Small shops that roll and finish big steel rings keep asking us for the same thing. One person has to pick up a ring, swing it across the bay, turn it between flat and upright and put it down, without waiting for the crane. I'd like us to do an air-balanced, hand-guided manipulator with a gripper for this, about 30 a year. The rings are 2,000 mm outside, with a section 55 mm wide and 50 mm deep. They weigh about 130 kg, so rate it for 150. They are picked up flat off 50 mm battens or upright off a rack, and always put down flat on battens.

It should reach 3.6 m from its slewing axis at every height and sweep 270°. A flat ring has to go anywhere from the floor battens up to 0.8 m, and over 1.1 m guards on the way. An upright one hangs with its lower edge 0.2 m off the floor. At those pick-up and set-down heights the grips should sit between 1.0 and 1.6 m. Lifting at 0.2 m/s is plenty. There's 5 m of clear height, a patch of floor 0.8 m square, and 300 mm of good concrete. A few customers will want the same arm under their own overhead beam instead.

The bays have shop air at 0.7 to 0.8 MPa, 1,000 l/min from a G1/2 outlet, and no electricity. It must never let go of a hanging ring, whatever someone presses, and the ring must stay up if the air or a tube fails. Once parked, it shouldn't move for an 80 N bump at the grips. It's dusty in there, and the customer's own fitters, with a lathe, a drill and a welder, will look after it. Price it in the middle: solid, but no showpiece.

## Design

**What a two-metre ring does to an arm**

1. *Rigid arm, not a rope balancer.* Upright, the ring's centre stands 363 mm ahead of the tilt axis: 150 × 9.81 × 0.363 = 534 Nm. On a rope it would swing. Flat, it hangs within 10 mm of the swivel axis.
2. *Design moment.* I estimate the tool at 261 kg, still to be weighed. Tool and ring at 4.4 m give 411 × 9.81 × 4.4 = 17.7 kNm. The arm adds about 9, so the slew axis sees about 27 kNm.

**Hanging the arm, and keeping its post straight**

3. *Hub under a cantilever.* A hub on top of the post would turn endlessly, but couldn't go under a customer's beam. Mine hangs from a spacer on twelve M16 bolts, the worst pulled by about 36 kN. The post stands 580 mm from the slew axis, and buffers stop the arm 155° to each side.
4. *Post 220 × 220 × 16, S355.* The overhang raises the moment to 32 kNm. Stress stays under 60 MPa; lean decides. Over 4.08 m the post leans about 0.4°. A 160 × 10 tube would carry the load but lean about 1.6°, and the arm would run downhill. Eight M24 studs, bonded 210 mm deep, hold a 680 mm base; a corner stud takes about 25 kN.

**Reaching the whole bay**

5. *Level arm, then a lifting one.* A single lifting beam would serve only one circle. A 2,260 mm level arm with an elbow carries a 1,540 mm parallelogram, which keeps the tool plumb.
6. *Closed box for the first arm.* With the elbow at a right angle, the load twists it by about 10.4 kNm. An open beam is poor at that. The box is 160 wide and 292 high at the root, with 8 mm sides and 6 mm strips: about 53 MPa in bending there, and up to 31 MPa in shear where the box is lowest, near the elbow.
7. *One hub design for slew and elbow.* The 120 mm journal has a 32 mm air bore: 27 × 10⁶ / 169,000 mm³ = 160 MPa, so it is pre-hardened 42CrMo4 with a 12 mm fillet. Two opposed 32024 taper bearings have pressure centres about 97 mm apart, hence about 280 kN on each. The swivel uses a 50 mm journal.

**Balancing with one pressure**

8. *Cylinder geometry.* The cylinders push from 240 mm below the beam's pivot to a lug 905 mm from it. Load travel over piston travel then stays between 6.3 and 6.5 from −21° to +41°, so one regulator setting keeps a load within about 7 kg of balance over the whole 1.58 m.
9. *Two 180 mm cylinders.* About 495 kg acts at the beam's nose: 495 × 9.81 × 6.49 = 31.5 kN, or 0.62 MPa. Two of 160 mm give only 28.1 kN at 0.7 MPa. A single one would need 255 mm bore. Two hang by their rod ends on either side of bracket and beam, and load both evenly.
10. *Holding.* A blocking valve in each cylinder's port shuts if its tube bursts. Park, stop or a rail below 0.65 MPa shuts both and sets the brakes.

**Turning and gripping the ring**

11. *Tilt.* Two 100 mm cylinders pull levers on the gripper's crossbar. Upright is the worst place: the lever arm is smallest, 131 mm, and ring and gripper need about 875 Nm. The cylinders give 1,347 Nm at 0.7 MPa.
12. *Six hooked jaws.* Each 50 mm cylinder pulls a hook 14 mm in behind the ring with 1.15 kN. Friction pads alone would depend on air pressure and clean steel. The pulls cancel around the ring, so an upright ring settles onto padded anvils set 5 mm inside its bore.
13. *Letting go.* Jaws open only with the gripper flat, no jaw head standing on anything, both release buttons held, and the lift pressure down to that of the empty tool. The ring is then carried from below.

**One person at the grips**

14. *Sliding console.* Fixed grips would follow all 1.58 m of lift. A rodless cylinder moves them 700 mm, and a spring clamp holds them.
15. *Brakes.* Springs of 4.4 kN close each caliper and air opens it: 2 × 0.4 × 4,400 × 0.172 = 605 Nm at slew and elbow, 415 Nm at the swivel. The post's lean puts up to about 70 Nm on the elbow, so a regulator there leaves some drag.
16. *Air lines.* A 16 mm supply runs up the post, through the slew spindle to a 5 l receiver, and along the arm to the flow amplifier beside the lift. A 10 mm line and three signal tubes pass through the swivel's union. Jaw hoses run inside the mast and hang under the tilt pin, so tilting only slackens them.

**Making thirty a year**

- Structural plates: laser-cut S355, some bent. No dies at this volume.
- Arm, bracket, beam and gooseneck: welded, then seats milled and pivots bored in line, because welding moves them.
- Mast and gripper frame: sawn square tube, bolted through spring pins so the walls don't crush. A fitter can replace one tube.
- Spindles, pins, housings: turned; journals and cup seats ground.
- Lift cylinders: aluminium barrels, honed, with machined caps on four stays.
- Bought: ISO 15552 cylinders, bearings, rails, valves, brake cylinders.

**Building and servicing**

1. Anchor and plumb the post; bolt on head and spacer.
2. Build the hubs on the bench and lock their nuts.
3. Hang the slew hub and first arm, then the elbow and bracket.
4. Pin on beam, tie rod, gooseneck and lift cylinders.
5. Add drop tube, swivel, mast and tilt cylinders, then outrigger and control box.
6. Pin on the gripper, fit the console and run the remaining tubes; those above the rotary unions are plugged in before the unions go up their spindles.
7. Set the drop tube plumb at the tie rod's sleeve, set pressures and elbow drag, proof-load.

In service, shims are peeled from the calipers as linings wear, and the hubs have grease nipples.

**Against the brief**

- 150 kg: to be tested. The sums hold for the tool's estimated weight, but the main bearings' rating and the anvils' clamping have still to be confirmed.
- Reach 3.6 m: met, 4.01 m at the top of the lift, 4.40 m level.
- Sweep 270°: met, 310°.
- Flat ring from battens to 0.8 m: met, up to 1.37 m. Over 1.1 m guards: met, lowest point 1.33 m.
- Upright, edge at 0.2 m: met when carrying, up to 0.76 m. At pick-up the open bottom jaw clears the floor by 45 mm, but the loop of its feeler's tube would touch it and must be shortened.
- Grips 1.0 to 1.6 m: met; up to 1.30 m with the ring on floor battens, and down to 1.37 m at the highest working heights.
- 0.2 m/s: 0.25 m/s calculated, using about 900 of the 1,000 l/min; to be tested.
- Height 5 m: met, 4.44 m. Floor 0.8 m square: met, 0.68 m. Concrete 300 mm: met, studs 210 mm deep.
- Customer's own beam: met at the spacer's flange; that beam needs a tapped hanger plate like the stand's, and must take 27 kNm and about 8 kN.
- Air only, G1/2: met.
- Never drops a ring, holds if air or a tube fails: to be tested. The circuit is laid out for it, but a tube that bursts at a jaw slackens that hook, and the other five must hold the ring. A piloted check valve must go into each jaw cylinder's closing port, so that the hook stays shut without its tube.
- 80 N bump: roughly 100 N calculated at full reach; lining friction to be tested.
- Upkeep by the customer's fitters: met for bearings, seals, linings and single tubes; ground spindles and cut plates must come from us. Dust: hubs and the beam's pivots are sealed; the rod ends and rails are to be tested. Price: not costed; parts and hours must be priced for 30 a year to show whether it lands in the middle.

Trade-offs I accept, except the first and last, which stay open:

- The pressure margin is thin: 0.62 needed, 0.65 trip, 0.70 supply. The tool must be weighed: about 24 kg over my estimate uses up the margin to the trip, and the lift cylinders would then need a larger bore.
- At the very top of the lift the grips are at 1.93 m.
- A ring lying directly on a table can't be gripped.
- The main bearings' static rating must be confirmed against 280 kN; if it falls short, the hubs need larger bearings.

The brakes park the arm; a loaded one moving at 0.5 m/s runs on about half a metre. That could crush someone, so I can't leave it: a second caliper on the slew disc must bring 2 × 605 = 1,210 Nm and about halve the run-on, at the cost of a wider root plate. Stopping then asks up to 1,210 × 2.14 / 4.4 = about 590 Nm of the elbow, and the post's lean adds up to 70. That is more than its 605, so the elbow must get a second caliper too. The quarter metre left can still crush: the sweep must be marked on the floor, and only the operator may be inside it while the arm moves. Whether the shops can keep to that has still to be asked, and the operator's own risk assessed, before release.

The model that follows still lacks the jaws' check valves and the second calipers at slew and elbow, and its feeler's tube still loops too low. All three hold up its release.

design.py (build123d, millimetres) builds the pieces and their assembly, and ends with product, the parts list, where each made piece names the folder of its shop programs. Its other words: bodies: what moves as one, the first standing still; joins: how the copies of a body hold; joints: a tree, each at 0 in the pose drawn; stops: copies that meet at the end of a range; loops: pins that close a linkage; followers: pushed along until they touch; cables: drawn only; order: each copy with the way it comes from, and how far; show: about six seconds of the product at work; stands: false if it is held, hung or bolted down; mounted: what a wall, door or bench holds; yearly: how many are made in a year; spec: the ratings, loads, sizes and flows of such a product; drives: what moves each axis; tools: tool points with their payload. Part 1 of 5:

FILE: design.py
"""Air-balanced, hand-guided load manipulator with a tilting six-jaw ring gripper, hung from a cantilever stand."""
from contextlib import contextmanager
from functools import cache
from math import asin, atan2, cos, degrees, hypot, pi, radians, sin, tan
from types import SimpleNamespace as Sizes

from build123d import *


# ---------------------------------------------------------------- axes
ARM_L, ARM_AT = 2260, 241.5  # slew axis to elbow axis; the first arm's heading
SLEW_SWING, ELBOW_SWING = 155, 150  # to each side of the middle; the slew hub is endless, but this stand's post is in the arm's way
SLEW_Z, ELBOW_Z, SWIVEL_Z = 3872, 3356, 2646  # mounting faces of the three spindles
PIN_X, BEAM_Z = 120, 2970  # the beam's pivot on the elbow bracket
TIE_UP, RAM_DOWN = 145, 240  # tie rod's pivot above it, lift cylinders' pivot below it
LINK, RISE = 1540, 19  # parallelogram links; their angle above level
NECK_OUT, TOOL_AT = 480, 5  # gooseneck pivot to swivel axis; the tool's heading
TILT_Y, TILT_Z, TILT = 10, 1240, 90
JAW_ANGLES, JAW_OPEN = (90, 50, -50, -90, -130, 130), 100
SLIDE_LEAN, SLIDE_DOWN, SLIDE_UP = 6, 50, 650
RING_D, RING_WALL, RING_W, RING_Y = 2000, 55, 50, 348

# ---------------------------------------------------------------- standards
PITCH = {3: 0.5, 4: 0.7, 5: 0.8, 6: 1, 8: 1.25, 10: 1.5, 12: 1.75, 16: 2, 20: 2.5, 24: 3}
CLEAR = {3: 3.4, 4: 4.5, 5: 5.5, 6: 6.6, 8: 9, 10: 11, 12: 13.5, 16: 17.5, 20: 22, 24: 26}  # ISO 273 medium
HEAD_D = {3: 5.5, 4: 7, 5: 8.5, 6: 10, 8: 13, 10: 16, 12: 18, 16: 24}  # ISO 4762
FLATS = {5: 8, 6: 10, 8: 13, 10: 16, 12: 18, 16: 24, 20: 30, 24: 36, 30: 46}  # ISO 272
G18, G14, G12 = (9.73, 0.907), (13.16, 1.337), (20.96, 1.814)  # ISO 228 ports: diameter, pitch
SLEEVE_D, SLEEVE_SHORT = {6: 10, 8: 13, 10: 16}, 0.2  # spring pins ISO 8752, driven into a hollow section, carry each bolt's pull through it
DISTANCE_WALL, FORK_PLAY = 2.5, 1.5  # tubes between two plates; a welded fork is so much wider than its tube, and is shimmed
M30, M30_FINE, JAM_H = (30, 2), (30, 1.5), 15
FACING = 1  # left on a spindle's seat, or sunk for a housing, and milled after welding
LEAD_IN, RUNNING, LOCATING, TIGHT = 0.8, 0.04, 0.2, 0.04  # chamfer at seats and shaft ends; play of pins and of spigots; press of bearing rings

# ---------------------------------------------------------------- stand
STAND_AT, OVERHANG = 77, 580  # heading and distance of the post from the slew axis
BASE_W, BASE_T, BASE_Z, STUD_GRID, STUD_L = 680, 25, 85, 290, 150
POST_W, POST_WALL, SPLICE_Z = 220, 16, 3100
SPLICE_W, SPLICE_T, SPLICE_GRID = 350, 25, 96
GUSSET = [(0, 0), (215, 0), (215, 25, 10), (70, 200, 500), (30, 480, 10), (0, 480)]
GUSSET_T, GUSSET_GAP = 12, 120
HEAD_Z, HEAD_H, HEAD_WALL, HEAD_NOSE, HEAD_CAP_T = 4190, 250, 12.5, 170, 6
HEAD_GUSSET = [(0, 0), (130, 0), (130, -12), (12, -12, 100), (12, -130), (0, -130)]
HAND_HOLE = 120  # in the cantilever's back, to lead the supply tube round
HANGER_W, HANGER_T, HANGER_GRID, SPACER_TOP_T = 290, 25, 84, 25
SPACER_W, SPACER_WALL, SEAT_T = 200, 16, 24  # the spacer is bevelled and welded through its whole wall; SEAT_T: the plates that the main spindles hang from
WAY_D, TUBE_WAY_D, GROMMET_WALL = 60, 30, 2.5  # hose ways in plates and in tube walls
INLET_Z, INLET_PITCH, INLET_WAY = 1500, 120, 200  # air service unit behind the post

# ---------------------------------------------------------------- hubs: depths run down from the spindle's face, z up
BIG = Sizes(shaft=120, cup=180, width=38, cone_w=38, cup_w=29, rollers=28, land=160, seal_w=10, collar=132, shoulder=168, fillet=12,
            flange=292, flange_t=40, pcd=264, m=16, angles=range(0, 360, 30), pilot=60, body=236, height=172, lower_cone=155, spigot=190, recess=8,
            foot_pcd=210, foot_m=16, foot_angles=(15, 50, 130, 165, 195, 230, 310, 345), drive_angles=range(15, 360, 60),
            thread=110, pitch=2, nut=145, nut_t=19, washer_t=1.75, key_w=12, key_deep=4.5)  # bearings 32024, locknut KM22, washer MB22
SMALL = Sizes(shaft=50, cup=80, width=20, cone_w=20, cup_w=15.5, rollers=24, land=65, seal_w=8, collar=58, shoulder=72, fillet=5,
              flange=150, flange_t=16, pcd=132, m=8, angles=[22.5 + 45 * k for k in range(8)], pilot=50, body=110, height=148, lower_cone=136, spigot=84, recess=5,
              foot_pcd=96, foot_m=8, foot_angles=(60, 90, 120, 240, 270, 300), drive_angles=range(0, 360, 90),
              thread=45, pitch=1.5, nut=65, nut_t=10, washer_t=1.25, key_w=6, key_deep=2.5)  # bearings 32010, locknut KM9, washer MB9
HUB_GAP, PILOT_H, SEAT_SHORT, SPINDLE_BORE, NIPPLE_UP = 3, 4, 6, 32, 67  # the journal ends short of the lower cone's face; the nipple, above the housing's foot
KEY_WIDER, KEY_DEEPER = 2, 0.5  # the slot's room round the washer's tab
UNION_D, UNION_L, UNION_EARS, UNION_EAR_T, UNION_HOLE, UNION_STEM = 48, 70, 64, 6, 42, 40
STEM_D, STEM_PIN, STEM_PIN_R, STEM_SLOT = 31, 5, 20, (6, 8, 23)  # the stem floats in the bore, and its pin in a slot: width, depth, radius of its end
SOCKET_H, SOCKET_WALL = 14, 2.5
SUPPLY_D = 16  # the tube from the inlet to the flow amplifier
SLEW_PORTS, SWIVEL_PORTS = [(SUPPLY_D, 0, 0)], [(10, 0, -7.5), (6, -8.8, 3.2), (6, 8.8, 3.2), (4, 0, 10.5)]  # push-in sockets on the stems: tube, x, y
SWIVEL_PLATE_T, HUB_PLATE_T, FELT = 15, 25, (100, 64, 3)

# ---------------------------------------------------------------- brakes: x runs outward from the pad, z up from the turning plate
DISC_T, DISC_RIM, DISC_PLAY, HEAD_ROOM = 5, 22, 0.2, 4  # play on its drive screws; room round the heads of the flange screws
DRIVE = Sizes(d=10, length=10, m=8, thread=13, head=16, head_h=7)  # ISO 7379: the disc lies on their heads, and can float 5 mm up their shoulders
MAIN_PAD_R, SWIVEL_PAD_R = 172, 118
ELBOW_CALIPER_AT, SWIVEL_CALIPER_AT = 245, 215
BRAKE = Sizes(bore=80, side=96, grid=72, m=10, length=73, stroke=5, rod=20, stud=12, out=5, spring=4400)  # spring-applied thruster with the face of ISO 21287, 80
RISER_T, CALIPER_BASE_T, HEEL_T, CALIPER_TOP_T, HEEL_FROM, HEEL_TO = 14, 19, 24, 15, 24, 56  # riser, base and heel are ground to thickness
PAD_D, LINING_T, PUCK_H, PUCK_STUD = 40, 5, 23, 15
PAD_GAP, BRAKE_THREAD = 1, 24  # each lining runs so far clear of the disc, which the puck lifts onto the fixed one; depth of the cylinder's tapped holes
SHIM_T = 2  # a pack of leaves, peeled as the linings wear

# ---------------------------------------------------------------- stop bars: x runs outward from the joint's axis
# Each buffer takes the loaded arm at walking pace within 40% of its height: 160 J at the slew, 75 J at the elbow
SLEW_BUFFER, ELBOW_BUFFER, BUFFER_M, BUFFER_STUD = (80, 50), (50, 60), 10, 15  # diameter, height; each bar is as wide and high as its buffer
SLEW_STOP_Z, ELBOW_STOP_R, STOP_EAR = 3415, 265, 190
STRIKER_AT, STRIKER_T, STRIKER_EAR = 90, 25, 70  # the lug on the bracket that meets the elbow's buffers, behind the hub
STRIKER = [(185, 0), (295, 0), (295, 166, 5), (238, 166, 5), (238, 110, 60), (185, 20, 10)]

# ---------------------------------------------------------------- first arm: x from the slew axis, z from the floor
ARM_W, ARM_SIDE_T, ARM_T = 160, 8, 6  # width, sides, strips
ARM_GAP = ARM_W - 2 * ARM_SIDE_T
ROOT_BACK, ROOT_FRONT, ROOT_W, ROOT_Z, ROOT_T, ROOT_FRONT_T = -130, 270, 240, 3275, 10, 25
ROOT_WINDOW = [(165, 3618, 20), (30, 3580, 130), (-5, 3400, 70), (85, 3335, 35), (130, 3420, 40), (85, 3490, 50), (165, 3545, 20)]
HATCH, HATCH_T = (-116, 220, 190), 3  # from, to, width
HATCH_SCREWS = [(x, y) for x in (-70, 170) for y in (-104, 104)]
RECEIVER, RECEIVER_X, RECEIVER_UP, RECEIVER_FEET, RECEIVER_OUT = (160, 300), 50, 90, (160, 100), 120  # 5 l, on the hatch inside the root
RECEIVER_SCREWS, DRAIN_D = [(RECEIVER_X + i * RECEIVER_FEET[0] / 2, j * RECEIVER_FEET[1] / 2) for i in (-1, 1) for j in (-1, 1)], 14
ROOT_RIB = 28  # behind the front wall, in line with the arm's low strip
BRAKE_WAY, BRAKE_WAY_D = (231, -66), 20  # for the slew brake's tube
ARM_LOW = [(ROOT_FRONT, 3365), (1440, 3415, 3000), (1960, 3415, 300), (2090, ELBOW_Z + SEAT_T, 100), (2385, ELBOW_Z + SEAT_T, 40), (2385, 3445)]
ARM_TOP = [ARM_LOW[-1], (2385, 3618, 138), (2170, 3618, 400), (1990, 3600, 500), (900, 3665, 3000), (ROOT_FRONT, 3657)]
EYE, EYE_D, EYE_WALL, EYE_RIM, EYE_WAY_AT, ARM_WAY_Z = (2245, 3498), 220, 20, 6, 195, 3498  # the eye's rim stands out of both sides
EYE_SLEEVE_OVER = 5  # the rubber sleeves stand out of both faces of the eye's wall

# ---------------------------------------------------------------- elbow bracket: x from the elbow axis, z from the floor
CHEEK_GAP, CHEEK_T, CHEEK_BACK, WEB_T, WEB_Z, ELBOW_PLATE_D = 96, 12, -122, 6, 2930, 270
CHEEK_TOP = ELBOW_Z - BIG.height + FACING - HUB_PLATE_T
WEB_WAY_Z = CHEEK_TOP - 55
CHEEK = [(CHEEK_BACK, CHEEK_TOP), (CHEEK_BACK, 2830, 220), (50, 2682, 100), (168, 2682, 46), (168, 2770, 40), (110, 2850, 50),
         (166, 2925, 40), (166, 3010, 30), (138, 3042, 20), (166, 3075, 30), (166, CHEEK_TOP, 43)]
CHEEK_WINDOW = [(-20, 3112, 12), (-62, 2950, 200), (15, 2800, 8), (28, 2960, 200), (25, 3105, 12)]
AMPLIFIER, AMPLIFIER_Z, AMPLIFIER_PITCH = (50, 70, 90), 3000, 50

# ---------------------------------------------------------------- pivots of the parallelogram
PIN_D, PIN_THREAD, CAP_D, CAP_T, COLLAR_D = 30, 22, 42, 9, 40
PIVOT_OD, PIVOT_W, PIVOT_INNER_D, SEAT_D, SHOULDER_D = 62, 25, 36, 80, 54  # spherical roller bearings BS2-2206-2RS, which follow the plates as they flex
SEAT_L = PIVOT_W
EYE30 = Sizes(d=30, thread=M30, ball_w=37, eye_w=25, head=70, ball=50.8, reach=110, depth=51, neck=40, flats=41)  # ISO 12240-4 K
EYE20 = Sizes(d=20, thread=(20, 1.5), ball_w=25, eye_w=18, head=50, ball=34.9, reach=77, depth=33, neck=27.5, flats=30)
TIE_START, TIE_SPLIT, TIE_SLEEVE_D, TIE_SLEEVE_L, TIE_THREAD = 68, 430, 42, 110, 70
TIE_GAP, TIE_TAPPED, TIE_FLATS = 34, 49, (36, 20)  # the sleeve has pitch 1.5 on the stud and 2 on the rod: a turn leans the swivel by 0.2 degrees, six turns each way

# ---------------------------------------------------------------- lifting beam: x along it from its pivot
BEAM_W, BEAM_T, BOSS_D, RAM_BOSS_D = 74, 5, 66, 56
LUG = (883, -198)
BEAM_LOW = [(15, -60), (745, -60, 70), (850, -250, 55), (922, -250, 55), (1012, -80, 110), (LINK - 15, -48)]
BEAM_TOP = [(LINK - 15, 56), (1000, 84, 2000), (820, 84, 2000), (15, 62)]  # at the top of the lift, the corners of the tie rod's lock nuts pass 4 above it
BEAM_NOSE, BEAM_TAIL = [(LINK + 50, -44, 44), (LINK + 50, 52.5, 44)], [(-55, 58, 50), (-55, -60, 50)]

# ---------------------------------------------------------------- lift cylinders: z from the rear eye
RAM_Y, RAM_BORE, RAM_WALL, RAM_ROD = 97, 180, 4, 35
RAM_BACK, RAM_CAP_T, RAM_BARREL_L, RAM_SPIGOT, RAM_NOSE, RAM_NOSE_D, RAM_TAIL = 145, 30, 346, 13, 35, 75, 20
RAM_CAP_D, RAM_GRID, RAM_EAR_D, RAM_STAY_L = 192, 146, 28, 435
RAM_LEAD, RAM_FLATS = (183, 4.5), (30, 20)  # the barrel's mouths, for the seals: diameter, depth; the rod's spanner flats: across, long
RAM_SHUT, RAM_STUD_L, RAM_STUD_IN = 796, 90, 32  # eye to eye with the rod in
PISTON_L, PISTON_PLAY, PISTON_SEAT, PISTON_SCREW_L, BUMPER_T, BUMPER_D = 58, 1, 8, 55, 8, (60, 120)
PISTON_GROOVES = ((5, 12, 160), (21, 16, 177), (41, 12, 160))  # from, width, root: U-seal, wear band, U-seal
O_CORD, O_GROOVE, O_ROOT, O_START = 3, 4, 175.2, 5.5
ROD_BUSH, ROD_SEAL, PORT_R = (39, 30), (45, 7), 70
PISTON_O_RING, PISTON_O_SEAT = (19, 2.5), (24, 1.9)  # seals the screw's hole under the rod

# ---------------------------------------------------------------- gooseneck and drop tube: from the lower pivot
NECK_GAP, NECK_SIDE_T, NECK_T, NECK_DROP, DROP_W, DROP_WALL = 80, 12, 6, 290, 80, 5  # the sides carry the bearing seats; NECK_T: the strips
NECK_IN = [(70, -30), (235, 10, 260), (NECK_OUT - DROP_W / 2, -120, 220), (NECK_OUT - DROP_W / 2, -NECK_DROP)]
NECK_OUTER = [(NECK_OUT + DROP_W / 2, -NECK_DROP), (NECK_OUT + DROP_W / 2, -55, 370), (290, 182, 370), (45, 192)]
NECK_BACK = [(-46, 195.7, 46), (-46, 108, 25), (0, 72, 18), (-46, 37, 25), (-46, -58.1, 44)]
NECK_WINDOW = [(88, 62, 18), (238, 84, 15), (238, 122, 15), (88, 132, 22)]
DROP_FLANGE_D, DROP_FLANGE_T, DROP_PCD, DROP_FOOT_T = 165, 12, 132, 15

# ---------------------------------------------------------------- mast, outrigger and post: x along the ring, y toward it, z from the floor
MAST_W, MAST_WALL, MAST_FROM, MAST_TO = 70, 4, 1310, 2385
BAR_H, BAR_WALL, PLATE_T, THICK_T = 50, 3, 6, 8  # tubes of 70 x 50; joint plates
CROWN_W, CROWN_BOLTS = 130, (2275, 2367)
CROWN_TOP = SWIVEL_Z - SMALL.height + FACING - SWIVEL_PLATE_T
CROWN = [(-62, CROWN_TOP), (-62, 2445, 20), (-34, 2340, 60), (-34, 2258, 8), (34, 2258, 8), (34, 2340, 60), (62, 2445, 20), (62, CROWN_TOP)]
RIGGER_Z, POST_X, POST_FROM = 2218, 1177, 1180
TEE = [(-48, 2103, 8), (48, 2103, 8), (48, 2188, 20), (265, 2188, 8), (265, 2252, 8), (-20, 2252, 20), (-48, 2232, 10)]
TEE_BOLTS = [(0, 2130), (0, RIGGER_Z), (160, RIGGER_Z), (228, RIGGER_Z)]
KNEE = [(1082, 2188, 6), (1147, 2188, 25), (1147, 2057, 6), (1207, 2057, 6), (1207, 2247, 6), (1082, 2247, 6)]
KNEE_BOLTS = [(1097, RIGGER_Z), (1133, RIGGER_Z), (POST_X, RIGGER_Z), (POST_X, 2150), (POST_X, 2085)]
FOOT_FRONT = [(0, 1225), (60, 1225, 10), (76, 1185, 8), (116, 1185, 8), (148, 1230, 15), (148, 1375, 30), (62, 1465, 30), (62, 1542, 10), (0, 1542)]
FOOT_BACK = [(0, 1300), (85, 1300), (85, 1420, 20), (62, 1465, 30), (62, 1542, 10), (0, 1542)]
FOOT_BOLTS = [(0, 1340), (0, 1505), (-45, 1522), (45, 1522), (-47, 1400), (47, 1400)]
FOOT_SLOT = (1425, 110, 26)  # height, length, width
MAST_WAY_D, MAST_INLETS, MAST_OUTLETS = 20, (2060, 2020), (1450, 1400)  # the gripper's tubes go in at the back, and leave through the foot's slot
FORK = [(-35, 1380), (-35, 1198, 40), (52, 1198, 40), (52, 1280, 20), (35 + FORK_PLAY, 1298), (35 + FORK_PLAY, 1380)]
FORK_X, FORK_T = 70, 15

# ---------------------------------------------------------------- tilt
TILT_X, ROCKER, LEVER_PIN = 125, (110, 1622), (123, 222.5)  # cylinders; the cradle's pivot; their eyes on the frame
TILT_RAM = Sizes(bore=100, stroke=350, side=110, length=538, cap=38, grid=89, m=10, collar=55, nose=34, rod=25, out=51,
                 thread=(20, 1.5), stud=40, port=G12)  # ISO 15552, with a stop tube of 50; its cushioned ends are the tilt's stops
TILT_SENSOR, TILT_SENSOR_Z = (19, 30, 36), -95  # on a stay of the right cylinder, beside its piston when the gripper lies flat
HORN = [(-60, 1578, 10), (85, 1578, 20), (138, 1600, 22), (138, 1644, 22), (50, 1712, 20), (-60, 1712, 10)]
HORN_BOLTS, HORN_T = [(-45, 1600), (-45, 1690), (0, 1600), (0, 1690)], 8
CRADLE_W, CRADLE_BACK, CRADLE_FRONT, CRADLE_T, CRADLE_DROP, CRADLE_NOTCH, CRADLE_RIB = 380, -60, 88, 12, 22, (90, 48), 45
LUG_T, SHAFT_D, SMALL_CAP_D, SMALL_CAP_T, SHAFT_THREAD = 15, 20, 30, 7, 18
LEVER_X, LEVER_T, LEVER_HUB = 87.5, 15, 38
LEVER_WINDOW = [(55, 45, 10), (135, 45, 10), (160, 95, 15), (122, 172, 8)]

# ---------------------------------------------------------------- gripper frame: z from the ring's centre
TUBE, TUBE_WALL, FRAME_Y, UPRIGHT_X, RUNG_Z, JOINT_T = 50, 3, 245, 270, 540, 5
CROSS_L, CROSS_H, CROSS_D, CROSS_WALL = 920, 120, 80, 4
CROSS_WINDOWS = ((190, 70, 50), (325, 32, 60), (395, 56, 36))  # x, width, height
COVER, COVER_PITCH = (160, 100), 110
SADDLE, SADDLE_BOLTS = (70, 300), (-130, -90, 90, 130)
CORNER = [(295, 565, 6), (106, 565, 4), (106, 512, 4), (242, 512, 30), (242, 436, 4), (295, 436, 4)]
CORNER_BOLTS = [(128, RUNG_Z), (215, RUNG_Z), (UPRIGHT_X, RUNG_Z), (UPRIGHT_X, 462)]
SPOKE_FROM, SPOKE_TO, SPOKE_BOLTS, SPOKE_CAP_T = 495, 940, (520, 570), 5
SPLICE = [(0, 500), (40, 500, 10), (103, 512, 4), (103, 566, 4), (35, 592, 10), (0, 592)]
RUNG_BOLT = 70
BRACE = [(243, 275, 6), (300, 275, 30), (402, 435, 5), (360, 470, 5), (325, 432, 20), (243, 432, 6)]
BRACE_BOLTS = (305, 400)
MANIFOLD, MANIFOLD_PITCH, MANIFOLD_WAY = (120, 30, 70), 100, 25  # the signal tubes reach its back through the crossbar
HOSE_D, HOSE_CLIP = 12, (16, 12)  # the jaws' feed; its place in the clip under the crossbar: beside the screw, off the face

# ---------------------------------------------------------------- jaws: x outward from the ring's centre
JAW_RAM_X, JAW_RAM_Y, JAW_RESERVE, JAW_FOOT_FROM, JAW_FOOT_R = 906, 190, 8, 740, 15
JAW_RAM = Sizes(bore=50, stroke=JAW_RESERVE + JAW_OPEN, side=65, length=306, cap=33, grid=46.5, m=8, collar=40, nose=26.8, rod=20, out=37,
                thread=(16, 1.5), stud=32, port=G14)  # ISO 15552, with a stop tube of 92; its cushioned ends are the jaw's stops
RAIL25 = Sizes(w=23, waist=17, h=22, top=36, gap=5.5, block=(104.6, 48), grid=(50, 35), m=6, deep=8, head=11, sink=9)
RAIL20 = Sizes(w=20, waist=14.6, h=17.5, top=30, gap=4.6, block=(77.5, 44), grid=(36, 32), m=5, deep=6, head=9.5, sink=8.5)
JAW_RAIL_FROM, JAW_RAIL_HOLES = 720, (760, 820, 880)
CARRIAGE_GAP = 5  # of an open jaw, to the spoke's stop, which only keeps it on the rail while the cylinder is off
HEAD_FROM, HEAD_TO, HEAD_FRONT, HEAD_BACK, SLIDER_FROM, PAD_T = 952, 1055, 160, 428, 745, 8
HOOK, HOOK_PLAY, HOOK_RAMP = 14, 3, (30, 20)  # the land behind the ring; the ramp that draws a ring onto it: long, high. A flat ring lies on battens of 50
SLIDER_T, SLIDER_SINK = 15, 1.5
HEAD_WINDOW, HEAD_WINDOW_AT = (46, 60), (1010, 265)
FACE_BARS, FACE_BAR_W, FACE_SCREWS = (973, 1045), 14, (-15, 15)  # the face plate is screwed to two bars between the cheeks
FEELER, FEELER_AT, FEELER_PITCH, FEELER_PROUD = (30, 50, 16), (1034, 386), 28, 5  # its plunger stands out behind the hook, and touches a table first
ROD_COLLAR, ROD_FLOAT, ROD_END_PLAY = (30, 5, 21), 1, 0.4  # flange, its thickness, spigot: the head floats on the rod, which takes no side load
ANVIL_BOLTS, PAD_SCREWS, PAD, PAD_SINK, PAD_BEVEL = (790, 850), 24, (44, 46), 4, 2
ANVIL_GAP, ANVIL_SETTING, ANVIL_RAMP = 5, 6, 18  # the anvils centre the ring, and are set to it in slots
SENSOR_HOLES = [(880, 373), (902, 373)]
JAW_SENSOR, JAW_SENSOR_X, JAW_SLOT = (36, 16, 12), 665, (5, 3)  # beside the piston of a jaw that has shut on the ring; its slot in the barrel

# ---------------------------------------------------------------- control box
BOX, BOX_AT, BOX_T, LID_LIP, LID_OVER = (456, 254, 171), (440, 47, 2327), 1.5, 16, 6
PILLAR_L, TRAY_T, SHELF, SHELF_BOLTS = 170, 5, (400, 543), (433, 505)
BOX_PILLARS = [(x, y) for x in (-205, 205) for y in (-104, 104)]
BOX_WAYS, BOX_WAY_D = [(-168, -45), (-168, 50), (168, 30)], 50
SHELF_PLATE, SHELF_WAIST, PILLAR_STUD = (450, 248), (240, 184), 16  # two arms of the shelf run along each of the box's long edges
BOX_RAIL_L, BOX_RAIL_SCREWS = 240, [(-85, 75), (85, 75)]
SPARE_HOLES, POST_SPARE_HOLES, POST_WAY_Z = range(620, 1060, 70), range(1800, 2050, 70), 2118
CLIPS, CLIP_OUT = (760, 980), -21
VALVE_FOOT_T = 5
REGULATOR, REGULATOR_H, REGULATORS = (50, 76), 70, [(-90, -70), (0, -70)]  # foot's width and length; height; places
SELECTOR, SELECTOR_AT, VALVES, VALVES_AT = (40, 76), (90, -70), (170, 96), (0, 55)
RELEASE, RELEASE_AT = (40, 76), (168, -55)
WALL_VALVE, WALL_VALVE_H, WALL_Z = (40, 76), 45, 100
WALL_VALVES = {"Cut-off valve": (1, -45), "Pressure trip": (1, 45), "Tilt regulator": (-1, 60)}  # end, y

# ---------------------------------------------------------------- handle slide: z up the leaning tube, x toward the operator
SLIDE_AT, SLIDE_L, SLIDE_WALL, SLIDE_BOLTS, POST_BOLTS = (1376, 1095), 1200, 5, (115, 185), (1207, 1276)
OUTRIDER = [(1145, 1178, 10), (1386, 1178, 10), (1373, 1302, 10), (1145, 1310, 10)]
SLIDE_RAIL, SLIDE_RAIL_HOLES, HANDLE_AT = (280, 1120), range(300, 1100, 60), 370
SLIDE_RAIL_SCREWS = [*SLIDE_RAIL_HOLES[::2], SLIDE_RAIL_HOLES[-1]]
SLIDE_WINDOWS, END_STOP, END_STOP_SCREWS = (620, 1140), (44, 60, 20), (1146, 1178)
RODLESS, RODLESS_X, RODLESS_ENDS, RODLESS_SLIDER, RODLESS_SCREWS = (50, 36), -10, 100, 100, (10, 30)
YOKE_T, YOKE_LOW, YOKE_NEAR, YOKE_BACK, YOKE_RAM_PITCH = 5, 60, 44, -48, 60
CLAMP, CLAMP_Z, CLAMP_GRID = (48, 66), 72, 20  # the rail clamp inside the yoke, above the carriage: long, wide
CHAIN_X, CHAIN_TOP = (-78, -22), 585  # the two runs of the rolling loop of tubes
TROUGH, TROUGH_L, TROUGH_T, TROUGH_FROM, TROUGH_SCREWS = (26, 30), 510, 2.5, (45, 0), ((105, 200), (325, 415))
CONSOLE = [(-150, -42), (-150, 20, 20), (-40, 90, 30), (40, 90, 30), (150, 20, 20), (150, -42)]
CONSOLE_D, CONSOLE_T, CONSOLE_BACK_T, HOOD_T, CONSOLE_FLOOR_T = 60, 2, 5, 4, 3
CONSOLE_SCREWS = [(-18, 44), (18, 44), (48, -26), (48, 44)]
CONSOLE_PILLARS = [(-130, -22), (130, -22), (-38, 68), (38, 68)]
SELECTORS, PARK_AT, RELEASES, STOP_AT, GAUGE_AT = [(-95, 8), (-58, -12), (58, -12)], (95, 8), [(-130, 8), (130, 8)], (0, -10), (0, 48)
BUTTONS = [*SELECTORS, PARK_AT, *RELEASES]
GRIP_D, GRIP_WALL, GRIP_L, GRIP_BEND, GRIP_AT, GUARD_D, GUARD_R, GUARD_LEG = 22, 4, 135, 25, (-15, 33), 16, 55, 45


# ================================================================ sketches and features
def outline(corners):
    """A face inside corners (x, y) or (x, y, radius)."""
    stops = []
    for before, corner, after in zip(corners[-1:] + corners[:-1], corners, corners[1:] + corners[:1]):
        point = Vector(*corner[:2])
        back, ahead = (Vector(*before[:2]) - point).normalized(), (Vector(*after[:2]) - point).normalized()
        half = radians(back.get_angle(ahead)) / 2
        if len(corner) > 2:
            reach = corner[2] / tan(half)
            stops.append((point + back * reach, point + (back + ahead).normalized() * corner[2] * (1 / sin(half) - 1), point + ahead * reach))
        elif half < radians(89.9):
            stops.append((point,))
    edges = []
    for stop, following in zip(stops, stops[1:] + stops[:1]):
        if len(stop) == 3:
            edges.append(Edge.make_three_point_arc(*stop))
        edges.append(Edge.make_line(stop[-1], following[0]))
    face = Face(Wire(edges))
    return face if face.normal_at().Z > 0 else -face


def band(corners, t):
    """The edge of a bent strip that lies to the left of an open run of corners."""
    points = [Vector(*c[:2]) for c in corners]
    ways = [(b - a).normalized() for a, b in zip(points, points[1:])]
    inner = []
    for corner, point, before, after in zip(corners, points, ways[:1] + ways, ways + ways[-1:]):
        mean = (before + after).normalized()
        moved = point + Vector(-mean.Y, mean.X) * t / mean.dot(before)
        inner.append((moved.X, moved.Y, *(r - t if before.cross(after).Z > 0 else r + t for r in corner[2:])))
    return outline([*corners, *inner[::-1]])


def oblong(x0, x1, y0, y1, *radius):
    return outline([(x0, y0, *radius), (x1, y0, *radius), (x1, y1, *radius), (x0, y1, *radius)])


def centred(w, h, *radius, at=(0, 0)):
    return oblong(at[0] - w / 2, at[0] + w / 2, at[1] - h / 2, at[1] + h / 2, *radius)


def disc(d, bore=0):
    return Face(Wire.make_circle(d / 2), [Wire.make_circle(bore / 2)] if bore else [])


def hexagon(flats):
    return outline([polar(flats / 2 / cos(pi / 6), a) for a in range(0, 360, 60)])


def hollow(w, h, wall):
    """A cold-formed hollow section, EN 10219."""
    return Face(centred(w, h, 2 * wall).outer_wire(), [centred(w - 2 * wall, h - 2 * wall, wall).outer_wire()])


def section(corners):
    """Half of a turned piece: corners (diameter, z), or (diameter, z, chamfer)."""
    points = []
    for before, corner, after in zip(corners[-1:] + corners[:-1], corners, corners[1:] + corners[:1]):
        point = Vector(corner[0] / 2, 0, corner[1])
        points += [point + (Vector(c[0] / 2, 0, c[1]) - point).normalized() * corner[2] for c in (before, after)] if len(corner) > 2 else [point]
    return Face(Wire.make_polygon(points))


def mirrored(half):
    return half[1:-1] + [(-x, *rest) for x, *rest in half[-2:0:-1]]


def polar(r, angle):
    return r * cos(radians(angle)), r * sin(radians(angle))


def pitch_circle(d, angles):
    return [polar(d / 2, a) for a in angles]


def grid(x, y=None):
    return [(i * x / 2, j * (y or x) / 2) for i in (-1, 1) for j in (-1, 1)]


def border(step, count=3):
    """The outer places of a square grid."""
    row = [step * (k - (count - 1) / 2) for k in range(count)]
    return [(x, y) for x in row for y in row if max(abs(x), abs(y)) == row[-1]]


X, Y, Z = Vector(1, 0, 0), Vector(0, 1, 0), Vector(0, 0, 1)


def facing(way, x=0, y=0, z=0, across=None):
    """A place whose z points along way."""
    return Location(Plane((x, y, z), x_dir=across or (Y if abs(way.X) > 0.9 else X), z_dir=way))


def upright(y):
    """A plate stood up along x; it lies from y toward -y."""
    return Pos(0, y, 0) * Rot(90, 0, 0)


def edgewise(x):
    """A plate stood up along y; it lies from x toward +x."""
    return Location(Plane.YZ.offset(x))


def level(z, points):
    return [Pos(x, y, z) for x, y in points]


def under(z, points):
    return [facing(-Z, x, y, z) for x, y in points]


def holes(d, *places):
    with Locations(*places):
        Hole(d / 2)


def sink(d, depth, *places):
    """Round pockets that go in against each place's z."""
    with Locations(*places):
        Cylinder(d / 2, depth, align=(Align.CENTER, Align.CENTER, Align.MAX), mode=Mode.SUBTRACT)


def boss(d, height, *places):
    with Locations(*places):
        Cylinder(d / 2, height, align=(Align.CENTER, Align.CENTER, Align.MIN))


def tap_drill(d, pitch):
    return round(d - pitch + 0.01, 1)


def blind(d, depth, *places, pitch=None):
    """Tapped holes, drilled three pitches deeper."""
    sink(d, depth, *places)
    sink(tap_drill(d, pitch or PITCH[d]), depth + 3 * (pitch or PITCH[d]), *places)


def countersunk(m, *places, below=0):
    """For ISO 10642 heads."""
    with Locations(*places):
        CounterSinkHole(CLEAR[m] / 2, 1.12 * m + below, counter_sink_angle=90)


def sleeve_holes(m, places):
    holes(SLEEVE_D[m], *places)


def window(face, depth):
    extrude(face, amount=depth, mode=Mode.SUBTRACT)


# ---------------------------------------------------------------- where the links stand
def beam_point(along, across, rise=RISE):
    return PIN_X + along * cos(radians(rise)) - across * sin(radians(rise)), BEAM_Z + along * sin(radians(rise)) + across * cos(radians(rise))


def ram_length(rise):
    x, z = beam_point(*LUG, rise)
    return hypot(x - PIN_X, z - BEAM_Z + RAM_DOWN)


def rise_at(length):
    """The links' angle at which the lift cylinders measure so much from eye to eye."""
    lever = hypot(*LUG)
    return degrees(asin((length ** 2 - lever ** 2 - RAM_DOWN ** 2) / (2 * lever * RAM_DOWN)) - atan2(LUG[1], LUG[0]))


NECK_X, NECK_Z = beam_point(LINK, 0)
LUG_X, LUG_Z = beam_point(*LUG)
RAM_FRONT = RAM_BACK + RAM_CAP_T + RAM_BARREL_L
PISTON_Z = RAM_BACK + RAM_CAP_T + RAM_SPIGOT + BUMPER_T  # with the rod in
RAM_STROKE = RAM_BARREL_L - 2 * (RAM_SPIGOT + BUMPER_T) - PISTON_L
RAM_OUT = ram_length(RISE) - RAM_SHUT
RISE_MIN, RISE_MAX = rise_at(RAM_SHUT), rise_at(RAM_SHUT + RAM_STROKE)  # the pistons' bumpers end the lift, after 1.58 m
ROOT_TOP = SLEW_Z - BIG.height + FACING - HUB_PLATE_T
DROP_TOP = NECK_Z - NECK_DROP - DROP_FLANGE_T
CROSS_Y = FRAME_Y - PLATE_T - CROSS_D
JAW_BLOCK_X = SPOKE_TO - CARRIAGE_GAP - JAW_OPEN - RAIL25.block[0] / 2
SLIDER_Y = FRAME_Y + TUBE + RAIL25.top
TILT_REACH = hypot(LEVER_PIN[0] - ROCKER[0], TILT_Z + LEVER_PIN[1] - ROCKER[1])
RODLESS_FROM, RODLESS_L = HANDLE_AT - SLIDE_DOWN - RODLESS_ENDS, SLIDE_DOWN + SLIDE_UP + 2 * RODLESS_ENDS
RODLESS_HOLES = [RODLESS_FROM + z for s in RODLESS_SCREWS for z in (s, RODLESS_L - s)]
YOKE_X, YOKE_FAR = BAR_H / 2 + RAIL20.top, MAST_W / 2 + RODLESS[1] + 6
TROUGH_Y = -YOKE_NEAR - YOKE_T

STAND = Rot(0, 0, STAND_AT)
POST = STAND * Pos(OVERHANG, 0, 0)
ARM = Rot(0, 0, ARM_AT)
ELBOW = Pos(*polar(ARM_L, ARM_AT), 0)
BEAM = ELBOW * Pos(PIN_X, 0, BEAM_Z) * Rot(0, -RISE, 0)
TIE = ELBOW * Pos(PIN_X, 0, BEAM_Z + TIE_UP) * Rot(0, 90 - RISE, 0)
RAMS = [ELBOW * Pos(PIN_X, y, BEAM_Z - RAM_DOWN) * Rot(0, degrees(atan2(LUG_X - PIN_X, LUG_Z - BEAM_Z + RAM_DOWN)), 0) for y in (-RAM_Y, RAM_Y)]
NECK = ELBOW * Pos(NECK_X, 0, NECK_Z)
DROP = ELBOW * Pos(NECK_X + NECK_OUT, 0, 0)
MAST = DROP * Rot(0, 0, TOOL_AT)
CRADLE = MAST * Pos(0, *ROCKER) * Rot(degrees(asin((LEVER_PIN[0] - ROCKER[0]) / TILT_REACH)), 0, 0)
FRAME = MAST * Pos(0, 0, TILT_Z)
JAWS = [FRAME * Rot(0, -angle, 0) for angle in JAW_ANGLES]
SLIDE_ON_MAST = Pos(SLIDE_AT[0], 0, SLIDE_AT[1]) * Rot(0, -SLIDE_LEAN, 0)
SLIDE = MAST * SLIDE_ON_MAST
PANEL = SLIDE * Pos(0, 0, HANDLE_AT) * edgewise(YOKE_X + YOKE_T)


def on_outrider(x, z):
    point = (SLIDE_ON_MAST * Pos(x, 0, z)).position
    return point.X, point.Z


def caliper_holes(radius, angle):
    return [tuple(Vector(radius + x, y).rotate(Axis.Z, angle))[:2] for x, y in grid(BRAKE.grid)]


def buffer_seats(radius, swing, width, buffer):
    """The slanted ends of a stop bar; at the end of its swing, the side of a part so wide lies flat on a buffer."""
    slant = radians(180 - swing)
    half = (radius * sin(slant) - width / 2 - buffer[1]) / cos(slant)
    return [facing(Vector(-sin(slant), s * cos(slant)), 0, s * half, across=Z) for s in (-1, 1)]


SLEW_STOP_R = OVERHANG - POST_W / 2 - SLEW_BUFFER[0] / 2
SLEW_SEATS, ELBOW_SEATS = buffer_seats(SLEW_STOP_R, SLEW_SWING, ARM_W, SLEW_BUFFER), buffer_seats(ELBOW_STOP_R, ELBOW_SWING, STRIKER_T, ELBOW_BUFFER)
ELBOW_STOP = Rot(0, 0, STRIKER_AT + 180) * Pos(ELBOW_STOP_R, 0, 0)
BESIDE_POST = [(POST_X + BAR_H / 2 + 9, z) for z in POST_BOLTS]
OUTRIDER_BOLTS = [(POST_X, z) for z in POST_BOLTS] + BESIDE_POST + [on_outrider(0, z) for z in SLIDE_BOLTS]
BRACE_HOLES = [(UPRIGHT_X, z) for z in BRACE_BOLTS] + [polar(r, JAW_ANGLES[1]) for r in SPOKE_BOLTS]
SPLICE_HOLES = [(-RUNG_BOLT, RUNG_Z), (RUNG_BOLT, RUNG_Z)] + [(0, r) for r in SPOKE_BOLTS]
VALVE_HOLES = [(x, y + s * (foot[1] / 2 - 7)) for foot, (x, y) in (*((REGULATOR, p) for p in REGULATORS), (SELECTOR, SELECTOR_AT), (VALVES, VALVES_AT)) for s in (-1, 1)]
RELEASE_HOLES = [(RELEASE_AT[0], RELEASE_AT[1] + s * (RELEASE[1] / 2 - 7)) for s in (-1, 1)]
WALL_SEATS = {name: facing(-s * X, s * (BOX[0] / 2 - BOX_T), y, WALL_Z) for name, (s, y) in WALL_VALVES.items()}
WALL_HOLES = [seat * Pos(0, s * (WALL_VALVE[1] / 2 - 7), 0) for seat in WALL_SEATS.values() for s in (-1, 1)]
UNION_SCREWS = [(0, -UNION_EARS / 2), (0, UNION_EARS / 2)]
HANGER_BOLTS = border(HANGER_GRID, 4)


# ================================================================ stand
def make_base_plate():
    with BuildPart() as plate:
        extrude(centred(BASE_W, BASE_W, 40), BASE_T)
        holes(CLEAR[24], *border(STUD_GRID))
        holes(WAY_D, (0, 0))
    return plate.part


def make_column():
    foot = BASE_Z + BASE_T
    with BuildPart() as tube:
        extrude(hollow(POST_W, POST_W, POST_WALL), SPLICE_Z - SPLICE_T - foot)
        sink(8, POST_WALL, *(facing(X, POST_W / 2, y, INLET_Z - foot) for y in (-INLET_PITCH / 2, INLET_PITCH / 2)))
        sink(TUBE_WAY_D, POST_WALL, facing(X, POST_W / 2, 0, INLET_Z + INLET_WAY - foot))
    return tube.part


def make_foot_gusset():
    with BuildPart() as plate:
        extrude(outline(GUSSET), GUSSET_T)
    return plate.part


def make_column_flange():
    with BuildPart() as plate:
        extrude(centred(SPLICE_W, SPLICE_W, 25), SPLICE_T)
        holes(CLEAR[20], *border(SPLICE_GRID, 4))
        holes(WAY_D, (0, 0))
    return plate.part


def make_upper_post():
    with BuildPart() as tube:
        extrude(hollow(POST_W, POST_W, POST_WALL), HEAD_Z - SPLICE_Z - SPLICE_T)
    return tube.part


def make_cantilever():
    with BuildPart() as tube:
        extrude(hollow(HEAD_H, HEAD_H, HEAD_WALL), HEAD_NOSE + OVERHANG + POST_W / 2)
        sink(TUBE_WAY_D, HEAD_WALL, *(facing(-Y, 0, -HEAD_H / 2, HEAD_NOSE + x) for x in (0, OVERHANG)))
    return tube.part


def make_cantilever_cap():
    with BuildPart() as plate:
        extrude(centred(HEAD_H - HEAD_WALL, HEAD_H - HEAD_WALL, 1.5 * HEAD_WALL), HEAD_CAP_T)
    return plate.part


def make_cantilever_back():
    with BuildPart() as plate:
        add(make_cantilever_cap())
        holes(HAND_HOLE, (0, 0))
    return plate.part


def make_head_gusset():
    with BuildPart() as plate:
        extrude(outline(HEAD_GUSSET), GUSSET_T)
    return plate.part


def make_hanger_plate():
    with BuildPart() as plate:
        extrude(centred(HANGER_W, HANGER_W, 20), HANGER_T)
        holes(16, *HANGER_BOLTS)
        holes(WAY_D, (0, 0))
    return plate.part


def make_spacer_flange():
    with BuildPart() as plate:
        extrude(centred(HANGER_W, HANGER_W, 20), SPACER_TOP_T)
        holes(CLEAR[16], *HANGER_BOLTS)
        holes(WAY_D, (0, 0))
    return plate.part


def make_spacer_tube():
    with BuildPart() as tube:
        extrude(hollow(SPACER_W, SPACER_W, SPACER_WALL), HEAD_Z - HANGER_T - SPACER_TOP_T - SLEW_Z - SEAT_T)
    return tube.part


def spindle_seat(hub, face, t):
    """The plate that a spindle hangs from."""
    with BuildPart() as plate:
        extrude(face, t)
        holes(hub.pilot, (0, 0))
        holes(hub.m, *pitch_circle(hub.pcd, hub.angles))
    return plate.part


def make_spacer_foot():
    return spindle_seat(BIG, disc(BIG.flange + 4), SEAT_T)


# ================================================================ hubs and brakes
def upper_cone(hub):
    """Depth of the upper bearing's inner ring below the spindle's face."""
    return hub.flange_t + 2 * HUB_GAP + 1 + hub.seal_w


def spindle_end(hub):
    return hub.lower_cone + hub.washer_t + hub.nut_t + 1


def journal_end(hub):
    return hub.lower_cone - SEAT_SHORT


def key_slot(hub):
    """The tab washer's slot: its width, its depth, and the z of its round end's centre."""
    return hub.key_w + KEY_WIDER, hub.key_deep + KEY_DEEPER, -hub.lower_cone - 2


def spindle(hub):
    end, journal, (slot_w, slot_deep, slot_z) = -spindle_end(hub), hub.shaft + TIGHT, key_slot(hub)
    with BuildPart() as shaft:
        revolve(section([(SPINDLE_BORE, PILOT_H), (hub.pilot - LOCATING / 2, PILOT_H, LEAD_IN), (hub.pilot - LOCATING / 2, 0), (hub.flange, 0, LEAD_IN),
                         (hub.flange, -hub.flange_t, LEAD_IN), (journal, -hub.flange_t), (journal, -journal_end(hub), 1), (hub.thread, -journal_end(hub)),
                         (hub.thread, end, 1.5), (SPINDLE_BORE, end)]))
        fillet(shaft.edges().filter_by(GeomType.CIRCLE).filter_by(lambda edge: abs(2 * edge.radius - journal) < 0.01).sort_by(Axis.Z)[-1], hub.fillet)
        holes(CLEAR[hub.m], *pitch_circle(hub.pcd, hub.angles))
        blind(DRIVE.m, DRIVE.thread + 3, *under(-hub.flange_t, pitch_circle(hub.pcd, hub.drive_angles)))
        with BuildSketch(Plane.YZ.offset(hub.thread / 2 - slot_deep)):  # slot for the tab washer
            with Locations((0, end)):
                SlotCenterToCenter(2 * (slot_z - end), slot_w, rotation=90)
        extrude(amount=slot_deep, mode=Mode.SUBTRACT)
        with BuildSketch(Plane.XY.offset(end)):  # slot for the pin of the rotary union
            with Locations((-STEM_SLOT[2] / 2, 0)):
                SlotCenterToCenter(STEM_SLOT[2], STEM_SLOT[0])
        extrude(amount=STEM_SLOT[1], mode=Mode.SUBTRACT)
    return shaft.part


def seal_ring(hub):
    """Bridges the spindle's fillet: the upper cone bears on it, and the seal runs on it."""
    top, cone, bore = -hub.flange_t, -upper_cone(hub), hub.shaft + LOCATING / 2
    with BuildPart() as ring:
        revolve(section([(bore, top, hub.fillet), (hub.land, top, 0.5), (hub.land, cone + 2, 1), (hub.collar, cone + 2), (hub.collar, cone), (bore, cone, 0.5)]))
    return ring.part


def cup_shoulders(hub):
    return -upper_cone(hub) - hub.width, -hub.lower_cone + hub.width


def nipple_seat(hub):
    return facing(-X, -hub.body / 2, 0, NIPPLE_UP - hub.height)


def housing(hub):
    top, foot = -hub.flange_t - HUB_GAP, -hub.height
    upper, lower = cup_shoulders(hub)
    seat = hub.cup - TIGHT
    with BuildPart() as body:
        revolve(section([(seat, top, LEAD_IN), (hub.body, top, LEAD_IN), (hub.body, foot, LEAD_IN), (hub.spigot - LOCATING, foot),
                         (hub.spigot - LOCATING, foot - PILOT_H + 0.5, LEAD_IN), (seat, foot - PILOT_H + 0.5, LEAD_IN), (seat, lower),
                         (hub.shoulder, lower), (hub.shoulder, upper), (seat, upper)]))
        blind(hub.foot_m, 2 * hub.foot_m, *under(foot, pitch_circle(hub.foot_pcd, hub.foot_angles)))
        sink(6, 8, nipple_seat(hub))  # grease way
        sink(5, hub.body / 2, nipple_seat(hub))
    return body.part


def make_main_spindle():
    return spindle(BIG)

def make_main_housing():
    return housing(BIG)


def make_main_seal_ring():
    return seal_ring(BIG)


def make_swivel_seal_ring():
    return seal_ring(SMALL)


def make_swivel_spindle():
    return spindle(SMALL)


def make_swivel_housing():
    return housing(SMALL)


def brake_disc(hub, radius):
    with BuildPart() as plate:
        extrude(disc(2 * (radius + DISC_RIM), hub.body + 4), DISC_T)
        holes(DRIVE.d + DISC_PLAY, *pitch_circle(hub.pcd, hub.drive_angles))
        with BuildSketch(), Locations(*(Rot(0, 0, angle) * Pos(hub.pcd / 2 - hub.m, 0) for angle in hub.angles)):  # notches round the flange screws
            SlotCenterToCenter(2 * hub.m, HEAD_D[hub.m] + HEAD_ROOM)
        extrude(amount=DISC_T, mode=Mode.SUBTRACT)
    return plate.part


def make_main_disc():
    return brake_disc(BIG, MAIN_PAD_R)


def make_swivel_disc():
    return brake_disc(SMALL, SWIVEL_PAD_R)


def make_caliper_riser():
    with BuildPart() as block:
        extrude(centred(BRAKE.side, BRAKE.side, 8), RISER_T)
        holes(CLEAR[BRAKE.m], *grid(BRAKE.grid))
    return block.part


def make_caliper_base():
    with BuildPart() as plate:
        extrude(oblong(-BRAKE.side / 2 - 2, HEEL_TO, -BRAKE.side / 2 - 2, BRAKE.side / 2 + 2, 4), CALIPER_BASE_T)
        holes(PAD_D, (0, 0))  # guides the puck and takes its drag
        holes(CLEAR[BRAKE.m], *grid(BRAKE.grid)[2:])
        countersunk(BRAKE.m, *level(CALIPER_BASE_T, grid(BRAKE.grid)[:2]))
    return plate.part


def heel(t):
    with BuildPart() as block:
        extrude(oblong(HEEL_FROM, HEEL_TO, -BRAKE.side / 2, BRAKE.side / 2, 4), t)
        holes(CLEAR[BRAKE.m], *grid(BRAKE.grid)[2:])
    return block.part


def make_caliper_heel():
    return heel(HEEL_T)


def make_caliper_anvil():
    half = BRAKE.side / 2
    with BuildPart() as plate:
        extrude(outline([(-PAD_D / 2, -24, 10), (HEEL_FROM, -half, 10), (HEEL_TO, -half, 4), (HEEL_TO, half, 4), (HEEL_FROM, half, 10), (-PAD_D / 2, 24, 10)]), CALIPER_TOP_T)
        holes(CLEAR[BRAKE.m], *grid(BRAKE.grid)[2:])
    return plate.part


def make_brake_puck():
    with BuildPart() as puck:
        revolve(section([(0, PUCK_H), (PAD_D - 0.3, PUCK_H, 0.3), (PAD_D - 0.3, 0, LEAD_IN), (9.4, 0), (9.4, -3.5),
                         (BRAKE.stud, -3.5), (BRAKE.stud, -PUCK_STUD, 1.2), (0, -PUCK_STUD)]))
    return puck.part


def stop_bar(seats, swing, side):
    half, slant = seats[1].position.Y, side / 2 * tan(radians(180 - swing))
    with BuildPart() as bar:
        extrude(outline([(-side / 2, slant - half), (side / 2, -slant - half), (side / 2, half + slant), (-side / 2, half - slant)]), side / 2, both=True)
        blind(BUFFER_M, BUFFER_STUD + 3, *seats)
    return bar.part


def make_slew_stop():
    return stop_bar(SLEW_SEATS, SLEW_SWING, SLEW_BUFFER[0])


def make_elbow_stop():
    return stop_bar(ELBOW_SEATS, ELBOW_SWING, ELBOW_BUFFER[0])


def make_elbow_striker():
    with BuildPart() as plate:
        extrude(outline(STRIKER), STRIKER_T)
    return plate.part


def turning_plate(hub, face, t, radius, angle, way):
    """The plate that a hub's housing and its caliper stand on."""
    with BuildPart() as plate:
        extrude(face, t)
        sink(hub.body + 2, FACING, Pos(0, 0, t))
        sink(hub.spigot, hub.recess, Pos(0, 0, t))  # centres the housing and clears the locknut
        holes(CLEAR[hub.foot_m], *pitch_circle(hub.foot_pcd, hub.foot_angles))
        holes(CLEAR[BRAKE.m], *caliper_holes(radius, angle))
        holes(way, (0, 0))
        if way == UNION_HOLE:
            holes(5, *UNION_SCREWS)
    return plate.part


def with_ear(face, reach, width, angle):
    return (face + oblong(0, reach, -width / 2, width / 2, 10).rotate(Axis.Z, angle)).faces()[0]


def with_caliper_ear(face, radius, angle):
    return with_ear(face, radius + BRAKE.side / 2 + 2, BRAKE.side + 4, angle)


# ================================================================ first arm
def make_root_top():
    with BuildPart() as plate:
        add(turning_plate(BIG, oblong(ROOT_BACK, ROOT_FRONT, -ROOT_W / 2, ROOT_W / 2, 3), HUB_PLATE_T, MAIN_PAD_R, 0, UNION_HOLE))
        holes(BRAKE_WAY_D, BRAKE_WAY)
    return plate.part


def make_root_cheek():
    with BuildPart() as plate:
        extrude(oblong(ROOT_BACK, ROOT_FRONT, ROOT_Z, ROOT_TOP), ROOT_T)
        window(outline(ROOT_WINDOW), ROOT_T)
    return plate.part


def make_root_back():
    with BuildPart() as plate:
        extrude(oblong(ROOT_T - ROOT_W / 2, ROOT_W / 2 - ROOT_T, ROOT_Z, ROOT_TOP), ROOT_T)
    return plate.part


def make_root_front():
    with BuildPart() as plate:
        extrude(oblong(ROOT_T - ROOT_W / 2, ROOT_W / 2 - ROOT_T, ROOT_Z, ROOT_TOP), ROOT_FRONT_T)
        holes(WAY_D + 20, (0, ARM_WAY_Z))
    return plate.part


def make_root_rib():
    with BuildPart() as plate:
        extrude(oblong(-ROOT_RIB, 0, ROOT_T - ROOT_W / 2, ROOT_W / 2 - ROOT_T), ROOT_FRONT_T)
    return plate.part


def make_root_floor():
    with BuildPart() as plate:
        extrude(oblong(ROOT_BACK, ROOT_FRONT, -ROOT_W / 2, ROOT_W / 2, 3), ROOT_T)
        window(oblong(*HATCH[:2], -HATCH[2] / 2, HATCH[2] / 2, 25), ROOT_T)
        holes(6, *HATCH_SCREWS)
    return plate.part


def make_root_hatch():
    with BuildPart() as plate:
        extrude(oblong(HATCH[0] - 10, HATCH[1] + 10, -HATCH[2] / 2 - 20, HATCH[2] / 2 + 20, 20), HATCH_T)
        holes(CLEAR[6], *HATCH_SCREWS, *RECEIVER_SCREWS)
        holes(DRAIN_D + 6, (RECEIVER_X, 0))
    return plate.part


def make_arm_side():
    with BuildPart() as plate:
        extrude(outline(ARM_LOW + ARM_TOP[1:]), ARM_SIDE_T)
        holes(EYE_D + 0.4, EYE)
    return plate.part


def short_of_root(corners):
    """A sloping strip's run, cut back so that its square end just meets the root."""
    return [(ROOT_FRONT + 0.3, c[1]) if c[0] == ROOT_FRONT else c for c in corners]


def make_arm_top_strip():
    with BuildPart() as strip:
        extrude(band(ARM_TOP, ARM_T), ARM_GAP)
    return strip.part


def make_arm_low_strip():
    with BuildPart() as strip:
        extrude(band(short_of_root(ARM_LOW), ARM_T), ARM_GAP)
        sink(WAY_D, ARM_T, facing(-Y, ARM_L, ELBOW_Z + SEAT_T, ARM_GAP / 2))
    return strip.part


EYE_SLEEVE_L = EYE_WALL + 2 * EYE_SLEEVE_OVER
EYE_WAYS = [facing(-Y, ARM_L - EYE[0], -EYE_D / 2), Rot(0, 0, EYE_WAY_AT) * facing(X, EYE_D / 2)]


def make_arm_eye():
    length = ARM_W + 2 * EYE_RIM
    with BuildPart() as tube:
        extrude(disc(EYE_D, EYE_D - 2 * EYE_WALL), length)
        sink(TUBE_WAY_D, 2 * EYE_WALL, *(Pos(0, 0, length / 2) * way for way in EYE_WAYS))
    return tube.part


def make_arm_pad():
    return spindle_seat(BIG, with_ear(disc(BIG.flange + 4), ELBOW_STOP_R + ELBOW_BUFFER[0] / 2 + 10, STOP_EAR, STRIKER_AT + 180), SEAT_T)


# ================================================================ elbow bracket and pivots
def make_elbow_plate():
    face = with_ear(with_caliper_ear(disc(ELBOW_PLATE_D), MAIN_PAD_R, ELBOW_CALIPER_AT), STRIKER[1][0] + 12, STRIKER_EAR, STRIKER_AT)
    return turning_plate(BIG, face, HUB_PLATE_T, MAIN_PAD_R, ELBOW_CALIPER_AT, WAY_D)


def make_elbow_cheek():
    with BuildPart() as plate:
        extrude(outline(CHEEK), CHEEK_T)
        window(outline(CHEEK_WINDOW), CHEEK_T)
        holes(SHOULDER_D, (PIN_X, BEAM_Z), (PIN_X, BEAM_Z + TIE_UP))
        holes(RAM_BOSS_D + 0.4, (PIN_X, BEAM_Z - RAM_DOWN))
    return plate.part


def make_elbow_web():
    with BuildPart() as plate:
        extrude(oblong(-CHEEK_GAP / 2, CHEEK_GAP / 2, WEB_Z, CHEEK_TOP), WEB_T)
        holes(CLEAR[6], (-AMPLIFIER_PITCH / 2, AMPLIFIER_Z), (AMPLIFIER_PITCH / 2, AMPLIFIER_Z))
        holes(TUBE_WAY_D, (0, WEB_WAY_Z))
    return plate.part


def sleeve(d, bore, length, edge=0.5):
    with BuildPart() as ring:
        revolve(section([(bore, 0, edge), (d, 0, edge), (d, length, edge), (bore, length, edge)]))
    return ring.part


def make_bearing_seat():
    return sleeve(SEAT_D, PIVOT_OD - TIGHT, SEAT_L, LEAD_IN)


def make_ram_boss():
    return sleeve(RAM_BOSS_D, PIN_D, 2 * RAM_Y - EYE30.ball_w, LEAD_IN)


def make_beam_root_boss():
    return sleeve(BOSS_D, PIN_D, CHEEK_GAP - 2, LEAD_IN)


def make_beam_nose_boss():
    return sleeve(BOSS_D, PIN_D, NECK_GAP - 2, LEAD_IN)


# The collars are faced to suit the welded fork, so that the caps don't preload the bearings.
def make_root_collar():
    return sleeve(COLLAR_D, PIN_D + 0.2, CHEEK_T + 1)


def make_nose_collar():
    return sleeve(COLLAR_D, PIN_D + 0.2, NECK_SIDE_T + 1)


def tie_bush(face):
    """Fills a bearing seat, and reaches in to the ball of the rod end."""
    reach, d = EYE30.ball_w / 2 - face, PIVOT_OD - TIGHT - RUNNING
    with BuildPart() as bush:
        revolve(section([(PIN_D, reach, 0.5), (COLLAR_D - 4, reach, 0.5), (COLLAR_D - 4, 0), (d, 0, LEAD_IN), (d, PIVOT_W, LEAD_IN), (PIN_D, PIVOT_W, LEAD_IN)]))
    return bush.part


def make_tie_root_bush():
    return tie_bush(CHEEK_GAP / 2 + CHEEK_T)


def make_tie_nose_bush():
    return tie_bush(NECK_GAP / 2 + NECK_SIDE_T)


def pin(d, length, m, thread):
    """A pivot pin, tapped at both ends for its caps."""
    with BuildPart() as shaft:
        revolve(section([(0, -length / 2), (d - RUNNING, -length / 2, 1), (d - RUNNING, length / 2, 1), (0, length / 2)]))
        blind(m, thread, facing(Z, z=length / 2), facing(-Z, z=-length / 2))
    return shaft.part


def make_elbow_pin():
    return pin(PIN_D, CHEEK_GAP + 2 * CHEEK_T + 2 * SEAT_L - 1, 10, PIN_THREAD)


def make_neck_pin():
    return pin(PIN_D, NECK_GAP + 2 * NECK_SIDE_T + 2 * SEAT_L - 1, 10, PIN_THREAD)


def make_ram_pin():
    return pin(PIN_D, 2 * RAM_Y + EYE30.ball_w - 1, 10, PIN_THREAD)


def pin_cap(d, t, m):
    with BuildPart() as cap:
        revolve(section([(0, 0), (d, 0, 0.3), (d, t, 1.5), (0, t)]))
        countersunk(m, Pos(0, 0, t))
    return cap.part


def make_pin_cap():
    return pin_cap(CAP_D, CAP_T, 10)


# ================================================================ beam, tie rod, gooseneck
def make_beam_side():
    with BuildPart() as plate:
        extrude(outline(BEAM_LOW + BEAM_NOSE + BEAM_TOP + BEAM_TAIL), BEAM_T)
        holes(BOSS_D + 0.4, (0, 0), (LINK, 0))
        holes(RAM_BOSS_D + 0.4, LUG)
    return plate.part


def make_beam_top_strip():
    with BuildPart() as strip:
        extrude(band(BEAM_TOP, BEAM_T), BEAM_W - 2 * BEAM_T)
    return strip.part


def make_beam_low_strip():
    with BuildPart() as strip:
        extrude(band(BEAM_LOW, BEAM_T), BEAM_W - 2 * BEAM_T)
    return strip.part


def threaded_rod(length):
    with BuildPart() as rod:
        revolve(section([(0, 0), (M30[0], 0, 1.5), (M30[0], length, 1.5), (0, length)]))
    return rod.part


TIE_STUD_L, TIE_ROD_L = TIE_SPLIT - TIE_GAP / 2 - TIE_START, LINK - TIE_START - TIE_SPLIT - TIE_GAP / 2


def make_tie_stud():
    return threaded_rod(TIE_STUD_L)


def make_tie_rod():
    return threaded_rod(TIE_ROD_L)


def spanner_flats(flats, z):
    across, length = flats
    with Locations(*(facing(s * X, s * across / 2, 0, z, across=Z) for s in (-1, 1))):
        Box(length, 2 * across, across, align=(Align.CENTER, Align.CENTER, Align.MIN), mode=Mode.SUBTRACT)
